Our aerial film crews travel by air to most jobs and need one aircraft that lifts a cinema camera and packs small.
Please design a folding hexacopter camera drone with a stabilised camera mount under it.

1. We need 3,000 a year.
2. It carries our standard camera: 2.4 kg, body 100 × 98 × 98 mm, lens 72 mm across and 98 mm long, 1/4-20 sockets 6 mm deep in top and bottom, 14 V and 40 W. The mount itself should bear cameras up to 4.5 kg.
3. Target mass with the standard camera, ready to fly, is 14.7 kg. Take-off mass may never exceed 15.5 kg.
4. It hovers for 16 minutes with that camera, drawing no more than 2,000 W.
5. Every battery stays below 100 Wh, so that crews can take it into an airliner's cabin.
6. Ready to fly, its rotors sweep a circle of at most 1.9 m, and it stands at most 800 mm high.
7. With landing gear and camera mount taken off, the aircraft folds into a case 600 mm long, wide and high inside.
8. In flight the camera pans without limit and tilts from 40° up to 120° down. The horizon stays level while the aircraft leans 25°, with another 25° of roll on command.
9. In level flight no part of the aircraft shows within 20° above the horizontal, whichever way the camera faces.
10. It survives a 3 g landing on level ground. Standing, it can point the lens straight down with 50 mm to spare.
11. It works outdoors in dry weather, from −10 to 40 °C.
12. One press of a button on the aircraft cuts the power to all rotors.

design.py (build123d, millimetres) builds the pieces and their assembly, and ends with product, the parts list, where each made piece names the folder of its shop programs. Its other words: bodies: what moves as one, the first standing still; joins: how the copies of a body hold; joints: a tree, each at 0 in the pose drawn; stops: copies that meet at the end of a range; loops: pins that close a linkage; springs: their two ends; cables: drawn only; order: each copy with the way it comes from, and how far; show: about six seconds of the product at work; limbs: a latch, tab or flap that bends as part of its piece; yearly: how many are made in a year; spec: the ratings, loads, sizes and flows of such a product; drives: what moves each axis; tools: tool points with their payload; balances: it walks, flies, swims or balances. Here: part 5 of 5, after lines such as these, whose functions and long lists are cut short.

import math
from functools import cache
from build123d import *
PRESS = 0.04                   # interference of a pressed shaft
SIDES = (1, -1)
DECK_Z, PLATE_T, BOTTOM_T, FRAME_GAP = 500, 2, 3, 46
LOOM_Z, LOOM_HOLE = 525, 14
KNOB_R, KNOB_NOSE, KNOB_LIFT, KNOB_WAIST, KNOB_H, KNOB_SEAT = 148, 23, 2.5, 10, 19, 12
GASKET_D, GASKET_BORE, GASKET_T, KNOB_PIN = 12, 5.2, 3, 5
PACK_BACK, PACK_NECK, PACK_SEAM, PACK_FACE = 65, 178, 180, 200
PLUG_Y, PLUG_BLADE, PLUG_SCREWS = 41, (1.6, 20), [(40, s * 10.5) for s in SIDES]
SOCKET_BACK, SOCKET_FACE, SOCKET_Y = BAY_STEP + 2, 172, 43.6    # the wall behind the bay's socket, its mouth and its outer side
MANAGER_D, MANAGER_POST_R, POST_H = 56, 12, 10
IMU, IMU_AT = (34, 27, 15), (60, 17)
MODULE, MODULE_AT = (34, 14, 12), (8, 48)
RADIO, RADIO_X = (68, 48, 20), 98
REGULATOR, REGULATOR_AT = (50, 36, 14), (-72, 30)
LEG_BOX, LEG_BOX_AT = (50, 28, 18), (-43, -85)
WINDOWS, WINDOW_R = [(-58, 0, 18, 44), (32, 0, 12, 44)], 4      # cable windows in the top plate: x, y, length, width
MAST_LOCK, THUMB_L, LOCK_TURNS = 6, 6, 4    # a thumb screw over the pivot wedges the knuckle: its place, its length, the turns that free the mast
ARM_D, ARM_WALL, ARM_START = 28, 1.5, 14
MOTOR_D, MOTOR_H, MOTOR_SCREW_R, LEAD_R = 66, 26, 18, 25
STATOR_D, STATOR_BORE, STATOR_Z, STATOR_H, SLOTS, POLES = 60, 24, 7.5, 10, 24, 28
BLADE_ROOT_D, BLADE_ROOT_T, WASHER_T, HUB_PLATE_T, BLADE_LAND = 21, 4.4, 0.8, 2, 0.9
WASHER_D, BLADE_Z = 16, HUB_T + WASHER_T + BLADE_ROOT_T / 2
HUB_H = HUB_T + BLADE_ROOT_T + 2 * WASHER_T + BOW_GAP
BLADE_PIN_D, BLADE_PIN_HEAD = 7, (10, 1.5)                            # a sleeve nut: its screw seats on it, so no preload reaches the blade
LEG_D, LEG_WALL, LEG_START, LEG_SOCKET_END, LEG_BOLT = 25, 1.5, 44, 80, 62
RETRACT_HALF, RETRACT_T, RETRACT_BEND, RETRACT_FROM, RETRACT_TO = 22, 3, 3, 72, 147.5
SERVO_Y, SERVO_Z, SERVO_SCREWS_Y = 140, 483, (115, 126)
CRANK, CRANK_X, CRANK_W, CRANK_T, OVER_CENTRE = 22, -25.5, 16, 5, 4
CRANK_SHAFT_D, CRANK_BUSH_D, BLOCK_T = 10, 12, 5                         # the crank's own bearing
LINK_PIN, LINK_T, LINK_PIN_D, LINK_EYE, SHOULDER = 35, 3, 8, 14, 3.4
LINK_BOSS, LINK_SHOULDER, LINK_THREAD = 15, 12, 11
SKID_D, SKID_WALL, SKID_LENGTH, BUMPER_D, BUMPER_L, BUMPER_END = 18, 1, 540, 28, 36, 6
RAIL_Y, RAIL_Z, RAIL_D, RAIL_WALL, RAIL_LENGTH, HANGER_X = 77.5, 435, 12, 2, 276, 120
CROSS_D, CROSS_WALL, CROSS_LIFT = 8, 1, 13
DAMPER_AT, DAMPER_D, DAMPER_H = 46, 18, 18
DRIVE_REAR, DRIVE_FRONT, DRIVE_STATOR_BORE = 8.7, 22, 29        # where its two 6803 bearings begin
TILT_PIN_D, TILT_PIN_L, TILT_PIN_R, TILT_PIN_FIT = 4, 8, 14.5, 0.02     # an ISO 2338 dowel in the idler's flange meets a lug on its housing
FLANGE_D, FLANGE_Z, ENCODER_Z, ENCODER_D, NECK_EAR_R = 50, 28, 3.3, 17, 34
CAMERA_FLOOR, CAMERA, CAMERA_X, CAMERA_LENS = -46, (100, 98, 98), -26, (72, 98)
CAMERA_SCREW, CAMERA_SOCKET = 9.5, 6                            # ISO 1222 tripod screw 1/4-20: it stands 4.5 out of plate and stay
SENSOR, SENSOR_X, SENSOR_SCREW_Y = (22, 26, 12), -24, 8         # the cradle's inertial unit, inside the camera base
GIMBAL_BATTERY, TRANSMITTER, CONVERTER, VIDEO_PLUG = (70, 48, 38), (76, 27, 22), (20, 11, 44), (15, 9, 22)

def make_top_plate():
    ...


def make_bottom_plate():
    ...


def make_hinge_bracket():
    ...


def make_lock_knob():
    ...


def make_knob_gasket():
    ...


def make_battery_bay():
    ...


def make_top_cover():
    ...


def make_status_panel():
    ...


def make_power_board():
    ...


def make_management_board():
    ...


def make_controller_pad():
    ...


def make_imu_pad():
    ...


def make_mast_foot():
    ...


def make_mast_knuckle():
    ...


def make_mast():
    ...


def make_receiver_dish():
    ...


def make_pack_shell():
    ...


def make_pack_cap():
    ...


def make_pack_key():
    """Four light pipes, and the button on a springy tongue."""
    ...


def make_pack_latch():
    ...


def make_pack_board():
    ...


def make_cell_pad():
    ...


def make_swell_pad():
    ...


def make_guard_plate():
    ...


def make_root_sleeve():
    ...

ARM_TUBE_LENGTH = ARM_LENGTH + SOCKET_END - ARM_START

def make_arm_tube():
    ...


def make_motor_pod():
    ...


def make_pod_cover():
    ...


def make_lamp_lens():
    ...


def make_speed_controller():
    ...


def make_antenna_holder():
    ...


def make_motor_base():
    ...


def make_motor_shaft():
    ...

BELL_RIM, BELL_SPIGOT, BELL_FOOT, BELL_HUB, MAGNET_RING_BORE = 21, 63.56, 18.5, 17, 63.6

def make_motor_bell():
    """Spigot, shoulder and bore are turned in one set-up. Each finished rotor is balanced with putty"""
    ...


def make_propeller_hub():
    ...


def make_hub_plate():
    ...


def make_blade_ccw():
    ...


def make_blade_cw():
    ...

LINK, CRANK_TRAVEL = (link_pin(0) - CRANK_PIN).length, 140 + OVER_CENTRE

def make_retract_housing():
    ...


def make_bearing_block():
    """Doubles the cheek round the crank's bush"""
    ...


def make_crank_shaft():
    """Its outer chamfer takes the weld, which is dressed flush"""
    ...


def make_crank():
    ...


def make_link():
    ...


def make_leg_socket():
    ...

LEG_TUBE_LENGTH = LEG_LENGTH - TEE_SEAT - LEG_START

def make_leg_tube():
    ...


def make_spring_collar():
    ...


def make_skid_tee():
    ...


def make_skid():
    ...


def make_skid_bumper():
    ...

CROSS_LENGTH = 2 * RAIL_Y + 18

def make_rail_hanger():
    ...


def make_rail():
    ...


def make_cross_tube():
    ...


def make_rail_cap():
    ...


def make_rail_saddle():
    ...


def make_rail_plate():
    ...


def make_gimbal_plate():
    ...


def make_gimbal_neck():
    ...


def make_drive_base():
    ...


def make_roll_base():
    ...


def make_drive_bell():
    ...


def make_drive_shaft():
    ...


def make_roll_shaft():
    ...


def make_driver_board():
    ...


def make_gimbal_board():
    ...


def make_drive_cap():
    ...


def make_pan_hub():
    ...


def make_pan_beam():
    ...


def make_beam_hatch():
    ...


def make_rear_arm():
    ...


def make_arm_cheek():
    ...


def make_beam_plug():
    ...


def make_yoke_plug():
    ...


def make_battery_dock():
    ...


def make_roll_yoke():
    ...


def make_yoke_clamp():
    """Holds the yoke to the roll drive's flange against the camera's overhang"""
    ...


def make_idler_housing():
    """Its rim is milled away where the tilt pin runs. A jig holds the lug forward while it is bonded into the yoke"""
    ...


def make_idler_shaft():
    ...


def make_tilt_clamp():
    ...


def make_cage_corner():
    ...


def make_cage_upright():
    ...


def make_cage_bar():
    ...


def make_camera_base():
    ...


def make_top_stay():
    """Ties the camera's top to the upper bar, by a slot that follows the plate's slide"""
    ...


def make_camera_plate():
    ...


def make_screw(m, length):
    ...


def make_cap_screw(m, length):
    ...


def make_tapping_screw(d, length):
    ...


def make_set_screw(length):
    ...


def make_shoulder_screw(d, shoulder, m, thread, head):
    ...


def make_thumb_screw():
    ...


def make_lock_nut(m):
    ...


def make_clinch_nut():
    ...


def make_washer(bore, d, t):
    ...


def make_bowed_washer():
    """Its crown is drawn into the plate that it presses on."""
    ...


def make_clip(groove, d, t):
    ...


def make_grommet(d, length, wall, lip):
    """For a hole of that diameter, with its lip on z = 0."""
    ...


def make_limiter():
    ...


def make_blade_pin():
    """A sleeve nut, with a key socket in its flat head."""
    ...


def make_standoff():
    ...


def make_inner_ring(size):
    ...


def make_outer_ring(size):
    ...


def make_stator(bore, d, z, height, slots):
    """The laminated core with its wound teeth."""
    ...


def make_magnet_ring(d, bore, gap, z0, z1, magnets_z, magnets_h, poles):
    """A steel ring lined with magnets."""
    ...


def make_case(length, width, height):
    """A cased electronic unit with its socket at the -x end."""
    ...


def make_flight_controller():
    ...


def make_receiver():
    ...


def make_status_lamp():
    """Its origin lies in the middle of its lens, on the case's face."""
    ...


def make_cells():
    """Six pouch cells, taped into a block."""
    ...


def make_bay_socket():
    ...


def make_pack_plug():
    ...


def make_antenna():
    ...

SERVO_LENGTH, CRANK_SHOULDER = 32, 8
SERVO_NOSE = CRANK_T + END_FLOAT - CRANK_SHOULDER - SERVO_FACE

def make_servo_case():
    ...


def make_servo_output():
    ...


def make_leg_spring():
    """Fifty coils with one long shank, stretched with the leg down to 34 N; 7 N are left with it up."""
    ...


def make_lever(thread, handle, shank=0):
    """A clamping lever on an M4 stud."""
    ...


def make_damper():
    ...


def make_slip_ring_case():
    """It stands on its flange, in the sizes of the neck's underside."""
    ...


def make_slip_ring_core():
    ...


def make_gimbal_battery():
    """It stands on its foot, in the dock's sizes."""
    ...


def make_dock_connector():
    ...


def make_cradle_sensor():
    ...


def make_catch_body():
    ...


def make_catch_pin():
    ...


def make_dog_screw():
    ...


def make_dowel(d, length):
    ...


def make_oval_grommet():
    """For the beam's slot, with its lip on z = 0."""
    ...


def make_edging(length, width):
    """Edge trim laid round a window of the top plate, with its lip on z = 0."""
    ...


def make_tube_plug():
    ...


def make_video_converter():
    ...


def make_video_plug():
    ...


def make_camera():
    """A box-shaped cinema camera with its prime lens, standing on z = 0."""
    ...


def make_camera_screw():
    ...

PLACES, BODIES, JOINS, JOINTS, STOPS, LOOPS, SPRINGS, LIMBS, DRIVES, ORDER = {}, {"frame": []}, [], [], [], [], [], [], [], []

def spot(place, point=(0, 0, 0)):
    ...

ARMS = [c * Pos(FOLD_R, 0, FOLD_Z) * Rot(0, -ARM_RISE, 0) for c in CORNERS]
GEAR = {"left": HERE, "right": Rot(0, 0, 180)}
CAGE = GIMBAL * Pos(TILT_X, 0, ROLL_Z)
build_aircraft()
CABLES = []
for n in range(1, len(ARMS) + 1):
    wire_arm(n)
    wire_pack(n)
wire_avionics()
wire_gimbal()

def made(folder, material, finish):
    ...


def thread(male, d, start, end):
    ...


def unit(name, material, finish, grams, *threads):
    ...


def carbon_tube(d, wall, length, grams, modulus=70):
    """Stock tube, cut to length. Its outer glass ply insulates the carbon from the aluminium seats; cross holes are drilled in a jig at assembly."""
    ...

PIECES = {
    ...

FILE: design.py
    "Arm tube": carbon_tube(ARM_D, ARM_WALL, ARM_TUBE_LENGTH, 68, 140),      # lifts the arm's own vibration above the hovering rotors' if only the tube bends; the hinge's share is to be measured
    "Red pod": made("motor_pod", "PA6-GF30", "#c8321f plastic"),
    "Black pod": made("motor_pod", "PA6-GF30", "#1b1c1e plastic"),
    "Red pod cover": made("pod_cover", "PA6-GF30", "#c8321f plastic"),
    "Black pod cover": made("pod_cover", "PA6-GF30", "#1b1c1e plastic"),
    "Lamp lens": made("lamp_lens", "PC", "#eef4ee plastic"),
    "Speed controller": made("speed_controller", "FR4", "black plastic"),
    "Antenna holder": made("antenna_holder", "PC-ABS", "#1b1c1e plastic"),
    "Motor base": made("motor_base", "aluminium 6061-T6", "#202124 anodised aluminium"),
    "Motor shaft": made("motor_shaft", "stainless steel 420", "stainless steel"),
    "Motor bell": made("motor_bell", "aluminium A380", "#1c1d1f paint"),
    "Propeller hub": made("propeller_hub", "aluminium A380", "#1c1d1f paint"),
    "Hub plate": made("hub_plate", "aluminium 5052-H32", "#202124 anodised aluminium"),
    "Blade CCW": made("blade_ccw", "PA6-GF30", "#1b1c1e plastic"),
    "Blade CW": made("blade_cw", "PA6-GF30", "#1b1c1e plastic"),
    "Retract housing": made("retract_housing", "aluminium 5052-H32", "#202124 anodised aluminium"),
    "Crank": made("crank", "stainless steel 304", "stainless steel"),
    "Crank shaft": made("crank_shaft", "stainless steel 304", "stainless steel"),
    "Bearing block": made("bearing_block", "aluminium 6061-T6", "#202124 anodised aluminium"),
    "Link": made("link", "aluminium 6061-T6", "#202124 anodised aluminium"),
    "Leg socket": made("leg_socket", "aluminium A380", "#1c1d1f paint"),
    "Leg tube": carbon_tube(LEG_D, LEG_WALL, LEG_TUBE_LENGTH, 71),
    "Spring collar": made("spring_collar", "PA6-GF30", "#1b1c1e plastic"),
    "Skid tee": made("skid_tee", "PA6-GF30", "#1b1c1e plastic"),
    "Skid": carbon_tube(SKID_D, SKID_WALL, SKID_LENGTH, 45),
    "Skid bumper": made("skid_bumper", "rubber EPDM", "black rubber"),
    "Rail hanger": made("rail_hanger", "aluminium 6061-T6", "#202124 anodised aluminium"),
    "Rail": carbon_tube(RAIL_D, RAIL_WALL, RAIL_LENGTH, 27),
    "Cross tube": carbon_tube(CROSS_D, CROSS_WALL, CROSS_LENGTH, 6),
    "Rail cap": made("rail_cap", "rubber EPDM", "black rubber"),
    "Rail saddle": made("rail_saddle", "aluminium 6061-T6", "#202124 anodised aluminium"),
    "Rail plate": made("rail_plate", "phenolic laminate", "#242629 plastic"),
    "Gimbal plate": made("gimbal_plate", "phenolic laminate", "#242629 plastic"),
    "Gimbal neck": made("gimbal_neck", "PA6-GF30", "#1b1c1e plastic"),
    "Drive base": made("drive_base", "aluminium 6061-T6", "#202124 anodised aluminium"),
    "Roll base": made("roll_base", "aluminium 6061-T6", "#202124 anodised aluminium"),
    "Drive bell": made("drive_bell", "aluminium 6061-T6", "#202124 anodised aluminium"),
    "Drive shaft": made("drive_shaft", "aluminium 6061-T6", "#202124 anodised aluminium"),
    "Roll shaft": made("roll_shaft", "aluminium 6061-T6", "#202124 anodised aluminium"),
    "Driver board": made("driver_board", "FR4", "green plastic"),
    "Gimbal board": made("gimbal_board", "FR4", "green plastic"),
    "Drive cap": made("drive_cap", "aluminium A380", "#1c1d1f paint"),
    "Pan hub": made("pan_hub", "aluminium A380", "#1c1d1f paint"),
    "Pan beam": made("pan_beam", "aluminium 6063-T6", "#202124 anodised aluminium"),
    "Beam hatch": made("beam_hatch", "aluminium 6063-T6", "#202124 anodised aluminium"),
    "Rear arm": made("rear_arm", "aluminium 6063-T6", "#202124 anodised aluminium"),
    "Arm cheek": made("arm_cheek", "aluminium 6061-T6", "#202124 anodised aluminium"),
    "Beam plug": made("beam_plug", "PC-ABS", "#1b1c1e plastic"),
    "Yoke plug": made("yoke_plug", "PC-ABS", "#1b1c1e plastic"),
    "Battery dock": made("battery_dock", "PC-ABS", "#1b1c1e plastic"),
    "Roll yoke": made("roll_yoke", "aluminium 6063-T6", "#202124 anodised aluminium"),
    "Yoke clamp": made("yoke_clamp", "aluminium 6063-T6", "#202124 anodised aluminium"),
    "Idler housing": made("idler_housing", "aluminium 6061-T6", "#202124 anodised aluminium"),
    "Idler shaft": made("idler_shaft", "aluminium 6061-T6", "#202124 anodised aluminium"),
    "Tilt clamp": made("tilt_clamp", "aluminium 6063-T6", "#202124 anodised aluminium"),
    "Cage corner": made("cage_corner", "aluminium 6061-T6", "#202124 anodised aluminium"),
    "Cage upright": made("cage_upright", "phenolic laminate", "#242629 plastic"),
    "Cage bar": made("cage_bar", "phenolic laminate", "#242629 plastic"),
    "Camera base": made("camera_base", "aluminium 6063-T6", "#202124 anodised aluminium"),
    "Camera plate": made("camera_plate", "aluminium 6063-T6", "#202124 anodised aluminium"),
    "Top stay": made("top_stay", "aluminium 6063-T6", "#202124 anodised aluminium"),
    "Screw M2.5x5": {"bought": "ISO7380 M2.5x5"},
    "Screw M3x6": {"bought": "ISO7380 M3x6"},
    "Screw M3x8": {"bought": "ISO7380 M3x8"},
    "Foot screw, thread lock": {"bought": "ISO7380 M3x6"},      # these two clamp only the top plate, and come with a locking patch
    "Plate screw, thread lock": {"bought": "ISO7380 M3x8"},
    "Screw M3x12": {"bought": "ISO7380 M3x12"},
    "Screw M3x16": {"bought": "ISO7380 M3x16"},
    "Screw M3x20": {"bought": "ISO7380 M3x20"},
    "Screw M3x25": {"bought": "ISO7380 M3x25"},
    "Screw M3x35": {"bought": "ISO7380 M3x35"},
    "Screw M4x20": {"bought": "ISO7380 M4x20"},
    "Screw M4x45": {"bought": "ISO7380 M4x45"},
    "Screw M5x8": {"bought": "ISO7380 M5x8"},
    "Cap screw M2x5": {"bought": "ISO4762 M2x5"},
    "Cap screw M3x5": {"bought": "ISO4762 M3x5"},
    "Cap screw M3x40": {"bought": "ISO4762 M3x40"},
    "Cap screw M3x50": {"bought": "ISO4762 M3x50"},
    "Cap screw M4x40": {"bought": "ISO4762 M4x40"},
    "Cap screw M4x55": {"bought": "ISO4762 M4x55"},
    "Tapping screw 2.2x13": {"bought": "TAPPING 2.2x13"},
    "Tapping screw 2.2x6.5": {"bought": "TAPPING 2.2x6.5"},
    "Tapping screw 2.2x9.5": {"bought": "TAPPING 2.2x9.5"},
    "Tapping screw 2.9x9.5": {"bought": "TAPPING 2.9x9.5"},
    "Set screw M4x8": {"bought": "ISO4026 M4x8"},
    "Tilt pin": {"bought": f"ISO2338 {TILT_PIN_D}x{TILT_PIN_L}"},
    "Lock nut M3": {"bought": "ISO10511 M3"},
    "Lock nut M4": {"bought": "ISO10511 M4"},
    "Clinch nut": {"bought": "CLINCH M3"},
    "Friction washer": unit("nylon shim washer 7.2 x 16 x 0.8", "PA6", "white plastic", 0.15),
    "Spring washer": {**unit("bowed spring washer 7.2 x 16 x 0.3, free height 1.5, 46 N/mm", "stainless spring steel 301", "stainless steel", 0.4), "flexible": True},
    "Board washer": {"bought": "NYLON M2"},
    "Washer M3": {"bought": "ISO7089 M3"},
    "Bearing 688 outer": {"bought": "BEARING 688"},
    "Bearing 688 inner": {"bought": "BEARING 688"},
    "Bearing 698 outer": {"bought": "BEARING 698"},
    "Bearing 698 inner": {"bought": "BEARING 698"},
    "Bearing 6803 outer": {"bought": "BEARING 6803"},
    "Bearing 6803 inner": {"bought": "BEARING 6803"},
    "Bearing 6901 outer": {"bought": "BEARING 6901"},
    "Bearing 6901 inner": {"bought": "BEARING 6901"},
    "Standoff": unit("hexagon standoff M3 x 10, tapped through", "aluminium 6061-T6", "aluminium", 0.5, thread(False, 3, (0, 0, 0), (0, 0, POST_H))),
    "Limiter": unit("flanged compression limiter for M3, 5 x 2.5", "brass C360", "brass", 0.4),
    "Blade pin": unit("sleeve nut 7 x 11.8 with flat head, M5", "stainless steel 303", "stainless steel", 3, thread(False, 5, (0, 0, HUB_H + HUB_PLATE_T), (0, 0, HUB_H + HUB_PLATE_T - 9))),
    "Motor circlip": {**unit("circlip DIN 471 8 x 0.8", "spring steel", "blackened steel", 0.2), "flexible": True},
    "Drive circlip": {**unit("circlip DIN 471 17 x 1", "spring steel", "blackened steel", 0.8), "flexible": True},
    "Motor stator": unit("frameless 6010 outrunner motor 130 rpm/V, 52 V 25 A", "copper", "copper", 112),
    "Motor magnet ring": unit("frameless 6010 outrunner motor 130 rpm/V, 52 V 25 A", "steel", "#1c1d1f paint", 45),
    "Drive stator": unit("frameless 4708 gimbal motor 16 V 2.5 A", "copper", "copper", 70),
    "Drive magnet ring": unit("frameless 4708 gimbal motor 16 V 2.5 A", "steel", "steel", 22),
    "Encoder ring": unit("encoder ring magnet 17 x 12 x 3, diametric", "neodymium", "nickel", 2),
    "Slip ring case": unit("capsule slip ring 12.4 mm with flange and drive dog, 8 ways, 2 A", "plastic", "#1b1c1e plastic", 6),
    "Slip ring core": unit("capsule slip ring 12.4 mm with flange and drive dog, 8 ways, 2 A", "plastic", "#1b1c1e plastic", 2),
    "Flight controller": unit("flight controller with inertial unit and barometer, 9 V 5 W", "aluminium", "#b9bcc0 paint", 66),
    "Inertial unit": unit("inertial unit, CAN, 9 V 1 W", "aluminium", "#b9bcc0 paint", 40),
    "Power module": unit("avionics power module 52 V to 9 V 2 A", "aluminium", "#b9bcc0 paint", 22),
    "GNSS receiver": unit("GNSS and compass receiver, CAN, 9 V 0.5 W", "plastic", "white plastic", 45),
    "Video radio": unit("2.4 GHz control and video radio, 18 V 8 W", "aluminium", "#1c1d1f paint", 70),
    "Regulator": unit("step-down regulator 52 V to 18 V 3 A", "aluminium", "#1c1d1f paint", 38),
    "Leg control box": unit("retract controller, 18 V in, two 7.4 V 3 A servo ports", "aluminium", "#8d8f90 paint", 30),
    "Status lamp": unit("status lamp module with micro USB, CAN, 9 V 0.6 W", "plastic", "#e4e6e6 plastic", 13),
    "Antenna": unit("2.4 GHz blade antenna with coaxial lead", "plastic", "#1b1c1e plastic", 8),
    "Cell block": unit("lithium polymer cells 6S 22.2 V 4500 mAh with thermistor", "lithium polymer", "aluminium", 500),
    "Bay socket": unit("blade battery socket 60 A with data contacts", "plastic", "#1b1c1e plastic", 8, *[thread(False, 2, (SOCKET_BACK, *p), (SOCKET_BACK + 4, *p)) for p in PLUG_SCREWS]),
    "Pack plug": unit("blade battery plug 60 A with data contacts", "plastic", "#1b1c1e plastic", 5, *[thread(False, 2, (PACK_NECK, *p), (PACK_NECK - 4, *p)) for p in PLUG_SCREWS]),
    "Servo case": unit("metal-geared servo 7.4 V, 4 N m, with potentiometer", "aluminium", "#1c1d1f paint", 66, *[thread(False, 3, (y - SERVO_Y, 0, 0), (y - SERVO_Y, 0, -6)) for y in SERVO_SCREWS_Y]),
    "Servo output": unit("metal-geared servo 7.4 V, 4 N m, with potentiometer", "steel", "steel", 5, thread(False, 3, (0, 0, SERVO_NOSE), (0, 0, SERVO_NOSE - 6))),
    "Leg spring": {**unit("extension spring 6.6 x 0.9, free length 206, 0.7 N/mm, one long shank", "spring steel", "blackened steel", 10), "flexible": True},
    "Skid lever": unit("clamping lever M4 x 16", "zinc", "#c8321f paint", 9, thread(True, 4, (0, 0, 0), (0, 0, -16))),
    "Base lever": unit("clamping lever M4 x 50", "zinc", "#c8321f paint", 10, thread(True, 4, (0, 0, 0), (0, 0, -50))),
    "Cage lever": unit("clamping lever M4 x 20, long shank", "zinc", "#c8321f paint", 11, thread(True, 4, (0, 0, 0), (0, 0, -20))),

    "Damper": unit("rubber vibration isolator 18 x 18, M3 both ends", "rubber", "black rubber", 8, thread(False, 3, (0, 0, 0), (0, 0, 6)), thread(False, 3, (0, 0, DAMPER_H), (0, 0, DAMPER_H - 6))),
    "Gimbal battery": unit("slide-in gimbal battery 4S 14.4 V 1580 mAh 15 A with protection, thermistor and switch", "plastic", "#1b1c1e plastic", 190),
    "Dock connector": unit("blade battery connector, 3 ways, 15 A", "plastic", "#1b1c1e plastic", 3),
    "Cradle sensor": unit("inertial unit with gyros and accelerometers, CAN, 14 V 0.5 W, with a 4 A through socket", "aluminium", "#1c1d1f paint", 14,
                          *[thread(False, 3, (0, s * SENSOR_SCREW_Y, 0), (0, s * SENSOR_SCREW_Y, 6)) for s in SIDES]),
    "Catch body": unit("sprung index plunger M5, pin 3 mm, stroke 4 mm", "stainless steel 303", "stainless steel", 3, thread(True, 5, (0, 0, 0), (0, 0, -7))),
    "Catch pin": unit("sprung index plunger M5, pin 3 mm, stroke 4 mm", "stainless steel 303", "#c8321f paint", 2),
    "Stop screw": unit("dog-point set screw ISO 4028 M5 x 20 with locking patch", "steel", "blackened steel", 2.5, thread(True, 5, (0, 0, 0), (0, 0, -17.5))),
    "Video transmitter": unit("HD video link and gimbal receiver, 14 V 4 W", "aluminium", "#4a4c50 paint", 70),
    "Camera": unit("cinema camera with prime lens, 14 V 40 W", "aluminium", "#232528 paint", 2400, thread(False, 6.35, (0, 0, 0), (0, 0, CAMERA_SOCKET)), thread(False, 6.35, (0, 0, CAMERA[2]), (0, 0, CAMERA[2] - CAMERA_SOCKET))),
    "Camera screw": unit("camera screw 1/4-20 x 3/8", "stainless steel 303", "stainless steel", 5, thread(True, 6.35, (0, 0, 0), (0, 0, -CAMERA_SCREW))),
    "Video converter": unit("in-line HDMI converter with plug", "plastic", "#2a2c30 plastic", 14),
    "Video plug": unit("in-line HDMI converter with plug", "plastic", "white plastic", 4),
    "Arm lever": unit("clamping lever M4 x 40", "zinc", "#c8321f paint", 9, thread(True, 4, (0, 0, 0), (0, 0, -40))),
    "Knob screw": unit("shoulder screw 5 x 14, M4 x 6, class 12.9", "steel", "blackened steel", 4, thread(True, 4, (0, 0, -KNOB_SEAT - PLATE_T), (0, 0, -KNOB_SEAT - PLATE_T - 6))),
    "Link screw": unit("shoulder screw ISO 7379 8 x 12, M6 x 11, class 12.9", "steel", "blackened steel", 12, thread(True, 6, (0, 0, -LINK_SHOULDER), (0, 0, -LINK_SHOULDER - LINK_THREAD))),
    "Crank pin": unit("shoulder screw 8 x 3.4, M5 x 5, class 12.9", "steel", "blackened steel", 7, thread(True, 5, (0, 0, -SHOULDER), (0, 0, -SHOULDER - CRANK_T))),
    "Spring screw": unit("shoulder screw 4 x 3.4, M3 x 3", "stainless steel 303", "stainless steel", 1, thread(True, 3, (0, 0, -SHOULDER), (0, 0, -SHOULDER - 3))),
    "Thumb screw": unit("knurled thumb screw M3 x 6, cone point, with locking patch", "stainless steel 303", "blackened steel", 2, thread(True, 3, (0, 0, 0), (0, 0, 1 - THUMB_L))),
    "Crank screw": unit("shoulder screw 5 x 8, M3 x 5", "stainless steel 303", "stainless steel", 3, thread(True, 3, (0, 0, -CRANK_SHOULDER), (0, 0, -CRANK_SHOULDER - 5))),
    "Servo bush": unit("steel-backed PTFE bush ISO 3547 10 x 12 x 8, 250 MPa at rest", "steel", "bronze", 2),
    "Cable sleeve": unit("rubber cable bush for a 14 mm hole", "rubber", "black rubber", 1),
    "Lead sleeve": unit("silicone sleeve 2.6 x 4.1, 5.5 long", "silicone", "black rubber", 0.1),
    "Cap grommet": unit("long rubber grommet for a hole of 6 mm", "rubber", "black rubber", 0.2),
    "Grommet 6": unit("rubber grommet for a hole of 6 mm", "rubber", "black rubber", 0.2),
    "Grommet 8": unit("rubber grommet for a hole of 8 mm", "rubber", "black rubber", 0.2),
    "Grommet 10": unit("rubber grommet for a hole of 10 mm", "rubber", "black rubber", 0.2),
    "Oval grommet": unit("oval rubber grommet for a slot 12 x 48", "rubber", "black rubber", 0.6),
    "Rear edging": unit("rubber edge trim for 2 mm sheet, 117 long", "rubber", "black rubber", 0.5),
    "Front edging": unit("rubber edge trim for 2 mm sheet, 105 long", "rubber", "black rubber", 0.4),
    "Tube plug": unit("rubber end plug for a tube 15 x 2", "rubber", "black rubber", 1),
}

if __name__ == "__main__":
    assembly = Compound(children=[
        *[place * make_bottom_plate() for place in PLACES["Bottom plate"]],  # Bottom plate
        *[place * make_top_plate() for place in PLACES["Top plate"]],  # Top plate
        *[place * make_hinge_bracket() for place in PLACES["Hinge bracket"]],  # Hinge bracket
        *[place * make_lock_knob() for place in PLACES["Lock knob"]],  # Lock knob
        *[place * make_knob_gasket() for place in PLACES["Knob gasket"]],  # Knob gasket
        *[place * make_battery_bay() for place in PLACES["Battery bay"]],  # Battery bay
        *[place * make_top_cover() for place in PLACES["Top cover"]],  # Top cover
        *[place * make_status_panel() for place in PLACES["Status panel"]],  # Status panel
        *[place * make_power_board() for place in PLACES["Power board"]],  # Power board
        *[place * make_management_board() for place in PLACES["Management board"]],  # Management board
        *[place * make_controller_pad() for place in PLACES["Controller pad"]],  # Controller pad
        *[place * make_imu_pad() for place in PLACES["Inertial pad"]],  # Inertial pad
        *[place * make_mast_foot() for place in PLACES["Mast foot"]],  # Mast foot
        *[place * make_mast_knuckle() for place in PLACES["Mast knuckle"]],  # Mast knuckle
        *[place * make_mast() for place in PLACES["Mast"]],  # Mast
        *[place * make_receiver_dish() for place in PLACES["Receiver dish"]],  # Receiver dish
        *[place * make_pack_shell() for place in PLACES["Pack shell"]],  # Pack shell
        *[place * make_pack_cap() for place in PLACES["Pack cap"]],  # Pack cap
        *[place * make_pack_key() for place in PLACES["Pack key"]],  # Pack key
        *[place * make_pack_latch() for place in PLACES["Pack latch"]],  # Pack latch
        *[place * make_pack_board() for place in PLACES["Pack board"]],  # Pack board
        *[place * make_cell_pad() for place in PLACES["Cell pad"]],  # Cell pad
        *[place * make_swell_pad() for place in PLACES["Swell pad"]],  # Swell pad
        *[place * make_guard_plate() for place in PLACES["Guard plate"]],  # Guard plate
        *[place * make_root_sleeve() for place in PLACES["Root sleeve"]],  # Root sleeve
        *[place * make_arm_tube() for place in PLACES["Arm tube"]],  # Arm tube
        *[place * make_motor_pod() for place in PLACES["Red pod"]],  # Red pod
        *[place * make_motor_pod() for place in PLACES["Black pod"]],  # Black pod
        *[place * make_pod_cover() for place in PLACES["Red pod cover"]],  # Red pod cover
        *[place * make_pod_cover() for place in PLACES["Black pod cover"]],  # Black pod cover
        *[place * make_lamp_lens() for place in PLACES["Lamp lens"]],  # Lamp lens
        *[place * make_speed_controller() for place in PLACES["Speed controller"]],  # Speed controller
        *[place * make_antenna_holder() for place in PLACES["Antenna holder"]],  # Antenna holder
        *[place * make_motor_base() for place in PLACES["Motor base"]],  # Motor base
        *[place * make_motor_shaft() for place in PLACES["Motor shaft"]],  # Motor shaft
        *[place * make_motor_bell() for place in PLACES["Motor bell"]],  # Motor bell
        *[place * make_propeller_hub() for place in PLACES["Propeller hub"]],  # Propeller hub
        *[place * make_hub_plate() for place in PLACES["Hub plate"]],  # Hub plate
        *[place * make_blade_ccw() for place in PLACES["Blade CCW"]],  # Blade CCW
        *[place * make_blade_cw() for place in PLACES["Blade CW"]],  # Blade CW
        *[place * make_retract_housing() for place in PLACES["Retract housing"]],  # Retract housing
        *[place * make_crank() for place in PLACES["Crank"]],  # Crank
        *[place * make_crank_shaft() for place in PLACES["Crank shaft"]],  # Crank shaft
        *[place * make_bearing_block() for place in PLACES["Bearing block"]],  # Bearing block
        *[place * make_link() for place in PLACES["Link"]],  # Link
        *[place * make_leg_socket() for place in PLACES["Leg socket"]],  # Leg socket
        *[place * make_leg_tube() for place in PLACES["Leg tube"]],  # Leg tube
        *[place * make_spring_collar() for place in PLACES["Spring collar"]],  # Spring collar
        *[place * make_skid_tee() for place in PLACES["Skid tee"]],  # Skid tee
        *[place * make_skid() for place in PLACES["Skid"]],  # Skid
        *[place * make_skid_bumper() for place in PLACES["Skid bumper"]],  # Skid bumper
        *[place * make_rail_hanger() for place in PLACES["Rail hanger"]],  # Rail hanger
        *[place * make_rail() for place in PLACES["Rail"]],  # Rail
        *[place * make_cross_tube() for place in PLACES["Cross tube"]],  # Cross tube
        *[place * make_rail_cap() for place in PLACES["Rail cap"]],  # Rail cap
        *[place * make_rail_saddle() for place in PLACES["Rail saddle"]],  # Rail saddle
        *[place * make_rail_plate() for place in PLACES["Rail plate"]],  # Rail plate
        *[place * make_gimbal_plate() for place in PLACES["Gimbal plate"]],  # Gimbal plate
        *[place * make_gimbal_neck() for place in PLACES["Gimbal neck"]],  # Gimbal neck
        *[place * make_drive_base() for place in PLACES["Drive base"]],  # Drive base
        *[place * make_roll_base() for place in PLACES["Roll base"]],  # Roll base
        *[place * make_drive_bell() for place in PLACES["Drive bell"]],  # Drive bell
        *[place * make_drive_shaft() for place in PLACES["Drive shaft"]],  # Drive shaft
        *[place * make_roll_shaft() for place in PLACES["Roll shaft"]],  # Roll shaft
        *[place * make_driver_board() for place in PLACES["Driver board"]],  # Driver board
        *[place * make_gimbal_board() for place in PLACES["Gimbal board"]],  # Gimbal board
        *[place * make_drive_cap() for place in PLACES["Drive cap"]],  # Drive cap
        *[place * make_pan_hub() for place in PLACES["Pan hub"]],  # Pan hub
        *[place * make_pan_beam() for place in PLACES["Pan beam"]],  # Pan beam
        *[place * make_beam_hatch() for place in PLACES["Beam hatch"]],  # Beam hatch
        *[place * make_rear_arm() for place in PLACES["Rear arm"]],  # Rear arm
        *[place * make_arm_cheek() for place in PLACES["Arm cheek"]],  # Arm cheek
        *[place * make_beam_plug() for place in PLACES["Beam plug"]],  # Beam plug
        *[place * make_yoke_plug() for place in PLACES["Yoke plug"]],  # Yoke plug
        *[place * make_battery_dock() for place in PLACES["Battery dock"]],  # Battery dock
        *[place * make_roll_yoke() for place in PLACES["Roll yoke"]],  # Roll yoke
        *[place * make_yoke_clamp() for place in PLACES["Yoke clamp"]],  # Yoke clamp
        *[place * make_idler_housing() for place in PLACES["Idler housing"]],  # Idler housing
        *[place * make_idler_shaft() for place in PLACES["Idler shaft"]],  # Idler shaft
        *[place * make_tilt_clamp() for place in PLACES["Tilt clamp"]],  # Tilt clamp
        *[place * make_cage_corner() for place in PLACES["Cage corner"]],  # Cage corner
        *[place * make_cage_upright() for place in PLACES["Cage upright"]],  # Cage upright
        *[place * make_cage_bar() for place in PLACES["Cage bar"]],  # Cage bar
        *[place * make_camera_base() for place in PLACES["Camera base"]],  # Camera base
        *[place * make_camera_plate() for place in PLACES["Camera plate"]],  # Camera plate
        *[place * make_top_stay() for place in PLACES["Top stay"]],  # Top stay
        *[place * make_screw(2.5, 5) for place in PLACES["Screw M2.5x5"]],  # Screw M2.5x5
        *[place * make_screw(3, 6) for place in PLACES["Screw M3x6"]],  # Screw M3x6
        *[place * make_screw(3, 8) for place in PLACES["Screw M3x8"]],  # Screw M3x8
        *[place * make_screw(3, 6) for place in PLACES["Foot screw, thread lock"]],  # Foot screw, thread lock
        *[place * make_screw(3, 8) for place in PLACES["Plate screw, thread lock"]],  # Plate screw, thread lock
        *[place * make_screw(3, 12) for place in PLACES["Screw M3x12"]],  # Screw M3x12
        *[place * make_screw(3, 16) for place in PLACES["Screw M3x16"]],  # Screw M3x16
        *[place * make_screw(3, 20) for place in PLACES["Screw M3x20"]],  # Screw M3x20
        *[place * make_screw(3, 25) for place in PLACES["Screw M3x25"]],  # Screw M3x25
        *[place * make_screw(3, 35) for place in PLACES["Screw M3x35"]],  # Screw M3x35
        *[place * make_screw(4, 20) for place in PLACES["Screw M4x20"]],  # Screw M4x20
        *[place * make_screw(4, 45) for place in PLACES["Screw M4x45"]],  # Screw M4x45
        *[place * make_screw(5, 8) for place in PLACES["Screw M5x8"]],  # Screw M5x8
        *[place * make_cap_screw(2, 5) for place in PLACES["Cap screw M2x5"]],  # Cap screw M2x5
        *[place * make_cap_screw(3, 5) for place in PLACES["Cap screw M3x5"]],  # Cap screw M3x5
        *[place * make_cap_screw(3, 40) for place in PLACES["Cap screw M3x40"]],  # Cap screw M3x40
        *[place * make_cap_screw(3, 50) for place in PLACES["Cap screw M3x50"]],  # Cap screw M3x50
        *[place * make_cap_screw(4, 40) for place in PLACES["Cap screw M4x40"]],  # Cap screw M4x40
        *[place * make_cap_screw(4, 55) for place in PLACES["Cap screw M4x55"]],  # Cap screw M4x55
        *[place * make_tapping_screw(2.2, 13) for place in PLACES["Tapping screw 2.2x13"]],  # Tapping screw 2.2x13
        *[place * make_tapping_screw(2.2, 6.5) for place in PLACES["Tapping screw 2.2x6.5"]],  # Tapping screw 2.2x6.5
        *[place * make_tapping_screw(2.2, 9.5) for place in PLACES["Tapping screw 2.2x9.5"]],  # Tapping screw 2.2x9.5
        *[place * make_tapping_screw(2.9, 9.5) for place in PLACES["Tapping screw 2.9x9.5"]],  # Tapping screw 2.9x9.5
        *[place * make_set_screw(8) for place in PLACES["Set screw M4x8"]],  # Set screw M4x8
        *[place * make_dowel(TILT_PIN_D, TILT_PIN_L) for place in PLACES["Tilt pin"]],  # Tilt pin
        *[place * make_lock_nut(3) for place in PLACES["Lock nut M3"]],  # Lock nut M3
        *[place * make_lock_nut(4) for place in PLACES["Lock nut M4"]],  # Lock nut M4
        *[place * make_clinch_nut() for place in PLACES["Clinch nut"]],  # Clinch nut
        *[place * make_washer(BLADE_PIN_D + 0.2, WASHER_D, WASHER_T) for place in PLACES["Friction washer"]],  # Friction washer
        *[place * make_bowed_washer() for place in PLACES["Spring washer"]],  # Spring washer
        *[place * make_washer(2.2, 5, 0.3) for place in PLACES["Board washer"]],  # Board washer
        *[place * make_washer(3.2, 7, 0.5) for place in PLACES["Washer M3"]],  # Washer M3
        *[place * make_outer_ring("688") for place in PLACES["Bearing 688 outer"]],  # Bearing 688 outer
        *[place * make_inner_ring("688") for place in PLACES["Bearing 688 inner"]],  # Bearing 688 inner
        *[place * make_outer_ring("698") for place in PLACES["Bearing 698 outer"]],  # Bearing 698 outer
        *[place * make_inner_ring("698") for place in PLACES["Bearing 698 inner"]],  # Bearing 698 inner
        *[place * make_outer_ring("6803") for place in PLACES["Bearing 6803 outer"]],  # Bearing 6803 outer
        *[place * make_inner_ring("6803") for place in PLACES["Bearing 6803 inner"]],  # Bearing 6803 inner
        *[place * make_outer_ring("6901") for place in PLACES["Bearing 6901 outer"]],  # Bearing 6901 outer
        *[place * make_inner_ring("6901") for place in PLACES["Bearing 6901 inner"]],  # Bearing 6901 inner
        *[place * make_standoff() for place in PLACES["Standoff"]],  # Standoff
        *[place * make_limiter() for place in PLACES["Limiter"]],  # Limiter
        *[place * make_blade_pin() for place in PLACES["Blade pin"]],  # Blade pin
        *[place * make_clip(7.6, 10.4, 0.8) for place in PLACES["Motor circlip"]],  # Motor circlip
        *[place * make_clip(16.2, 20.6, 1) for place in PLACES["Drive circlip"]],  # Drive circlip
        *[place * make_stator(STATOR_BORE, STATOR_D, STATOR_Z, STATOR_H, SLOTS) for place in PLACES["Motor stator"]],  # Motor stator
        *[place * make_magnet_ring(MOTOR_D, MAGNET_RING_BORE, STATOR_D + 0.6, 4.5, BELL_RIM, STATOR_Z, STATOR_H, POLES) for place in PLACES["Motor magnet ring"]],  # Motor magnet ring
        *[place * make_stator(DRIVE_STATOR_BORE, 47, 16.5, 8, 18) for place in PLACES["Drive stator"]],  # Drive stator
        *[place * make_magnet_ring(52, 50, 47.6, 15.5, 25.5, 16.5, 8, 20) for place in PLACES["Drive magnet ring"]],  # Drive magnet ring
        *[place * make_washer(12.04, ENCODER_D, 3) for place in PLACES["Encoder ring"]],  # Encoder ring
        *[place * make_slip_ring_case() for place in PLACES["Slip ring case"]],  # Slip ring case
        *[place * make_slip_ring_core() for place in PLACES["Slip ring core"]],  # Slip ring core
        *[place * make_flight_controller() for place in PLACES["Flight controller"]],  # Flight controller
        *[place * make_case(*IMU) for place in PLACES["Inertial unit"]],  # Inertial unit
        *[place * make_case(*MODULE) for place in PLACES["Power module"]],  # Power module
        *[place * make_receiver() for place in PLACES["GNSS receiver"]],  # GNSS receiver
        *[place * make_case(*RADIO) for place in PLACES["Video radio"]],  # Video radio
        *[place * make_case(*REGULATOR) for place in PLACES["Regulator"]],  # Regulator
        *[place * make_case(*LEG_BOX) for place in PLACES["Leg control box"]],  # Leg control box
        *[place * make_status_lamp() for place in PLACES["Status lamp"]],  # Status lamp
        *[place * make_antenna() for place in PLACES["Antenna"]],  # Antenna
        *[place * make_cells() for place in PLACES["Cell block"]],  # Cell block
        *[place * make_bay_socket() for place in PLACES["Bay socket"]],  # Bay socket
        *[place * make_pack_plug() for place in PLACES["Pack plug"]],  # Pack plug
        *[place * make_servo_case() for place in PLACES["Servo case"]],  # Servo case
        *[place * make_servo_output() for place in PLACES["Servo output"]],  # Servo output
        *[place * make_leg_spring() for place in PLACES["Leg spring"]],  # Leg spring
        *[place * make_lever(16, 34) for place in PLACES["Skid lever"]],  # Skid lever
        *[place * make_lever(50, 18) for place in PLACES["Base lever"]],  # Base lever
        *[place * make_lever(20, 20, 26) for place in PLACES["Cage lever"]],  # Cage lever
        *[place * make_damper() for place in PLACES["Damper"]],  # Damper
        *[place * make_gimbal_battery() for place in PLACES["Gimbal battery"]],  # Gimbal battery
        *[place * make_dock_connector() for place in PLACES["Dock connector"]],  # Dock connector
        *[place * make_cradle_sensor() for place in PLACES["Cradle sensor"]],  # Cradle sensor
        *[place * make_catch_body() for place in PLACES["Catch body"]],  # Catch body
        *[place * make_catch_pin() for place in PLACES["Catch pin"]],  # Catch pin
        *[place * make_dog_screw() for place in PLACES["Stop screw"]],  # Stop screw
        *[place * make_case(*TRANSMITTER) for place in PLACES["Video transmitter"]],  # Video transmitter
        *[place * make_camera() for place in PLACES["Camera"]],  # Camera
        *[place * make_camera_screw() for place in PLACES["Camera screw"]],  # Camera screw
        *[place * make_video_converter() for place in PLACES["Video converter"]],  # Video converter
        *[place * make_video_plug() for place in PLACES["Video plug"]],  # Video plug
        *[place * make_lever(40, 18) for place in PLACES["Arm lever"]],  # Arm lever
        *[place * make_shoulder_screw(KNOB_PIN, KNOB_SEAT + PLATE_T, 4, 6, 8) for place in PLACES["Knob screw"]],  # Knob screw
        *[place * make_shoulder_screw(LINK_PIN_D, LINK_SHOULDER, 6, LINK_THREAD, 13) for place in PLACES["Link screw"]],  # Link screw
        *[place * make_shoulder_screw(LINK_PIN_D, SHOULDER, 5, CRANK_T, 13) for place in PLACES["Crank pin"]],  # Crank pin
        *[place * make_shoulder_screw(4, SHOULDER, 3, 3, 7) for place in PLACES["Spring screw"]],  # Spring screw
        *[place * make_thumb_screw() for place in PLACES["Thumb screw"]],  # Thumb screw
        *[place * make_shoulder_screw(5, CRANK_SHOULDER, 3, 5, 9) for place in PLACES["Crank screw"]],  # Crank screw
        *[place * make_washer(CRANK_SHAFT_D, CRANK_BUSH_D + PRESS, BLOCK_T + RETRACT_T) for place in PLACES["Servo bush"]],  # Servo bush
        *[place * make_grommet(LOOM_HOLE, 6, 1.8, 1.2) for place in PLACES["Cable sleeve"]],  # Cable sleeve
        *[place * make_washer(2.6, 4.1, 5.5) for place in PLACES["Lead sleeve"]],  # Lead sleeve
        *[place * make_grommet(6, 4.6, 1, 0.8) for place in PLACES["Cap grommet"]],  # Cap grommet
        *[place * make_grommet(6, 3, 1, 0.8) for place in PLACES["Grommet 6"]],  # Grommet 6
        *[place * make_grommet(8, 3.5, 0.8, 0.8) for place in PLACES["Grommet 8"]],  # Grommet 8
        *[place * make_grommet(10, 2, 1.2, 0.8) for place in PLACES["Grommet 10"]],  # Grommet 10
        *[place * make_oval_grommet() for place in PLACES["Oval grommet"]],  # Oval grommet
        *[place * make_edging(*WINDOWS[0][2:]) for place in PLACES["Rear edging"]],  # Rear edging
        *[place * make_edging(*WINDOWS[1][2:]) for place in PLACES["Front edging"]],  # Front edging
        *[place * make_tube_plug() for place in PLACES["Tube plug"]],  # Tube plug
    ])


def rotors(turns):
    return {f"rotor {n}": 360 * turns for n in range(1, len(ARMS) + 1)}


def legs(angle):
    return {f"{side} crank": angle for side in GEAR}


product = {
    "name": "Folding heavy-lift cinema hexacopter with three-axis gimbal",
    "yearly": 3000,
    "pieces": PIECES,
    "bodies": BODIES,
    "joins": JOINS,
    "joints": JOINTS,
    "stops": STOPS,
    "loops": LOOPS,
    "springs": SPRINGS,
    "limbs": LIMBS,
    "drives": DRIVES,
    "tools": [{"on": "Camera plate-1", "at": spot(CAGE), "payload_kg": 2.1}],   # the gimbal is rated 4.5 kg, of which the camera is 2.4; in flight the take-off limit of 15.5 kg comes first
    "balances": True,
    "cables": CABLES,
    "order": ORDER,
    "show": [
        {"move": rotors(2), "seconds": 1},
        {"move": {**rotors(6), **legs(CRANK_TRAVEL)}, "seconds": 1.5, "steady": True},
        {"move": {**rotors(10), "pan": 90, "tilt": -60, "roll": 35}, "seconds": 1.5, "steady": True},
        {"move": {**rotors(14), "pan": -45, "tilt": 30, "roll": -35}, "seconds": 1.5, "steady": True},
        {"move": {**rotors(16), "pan": 0, "tilt": 0, "roll": 0}, "seconds": 0.8, "steady": True},
        {"move": {**rotors(19), **legs(0)}, "seconds": 1.2}],
    "spec": {"size": [None, None, 727], "grams": 14700, "volts": 44.4, "watts": 2000, "run_hours": 0.27},
}
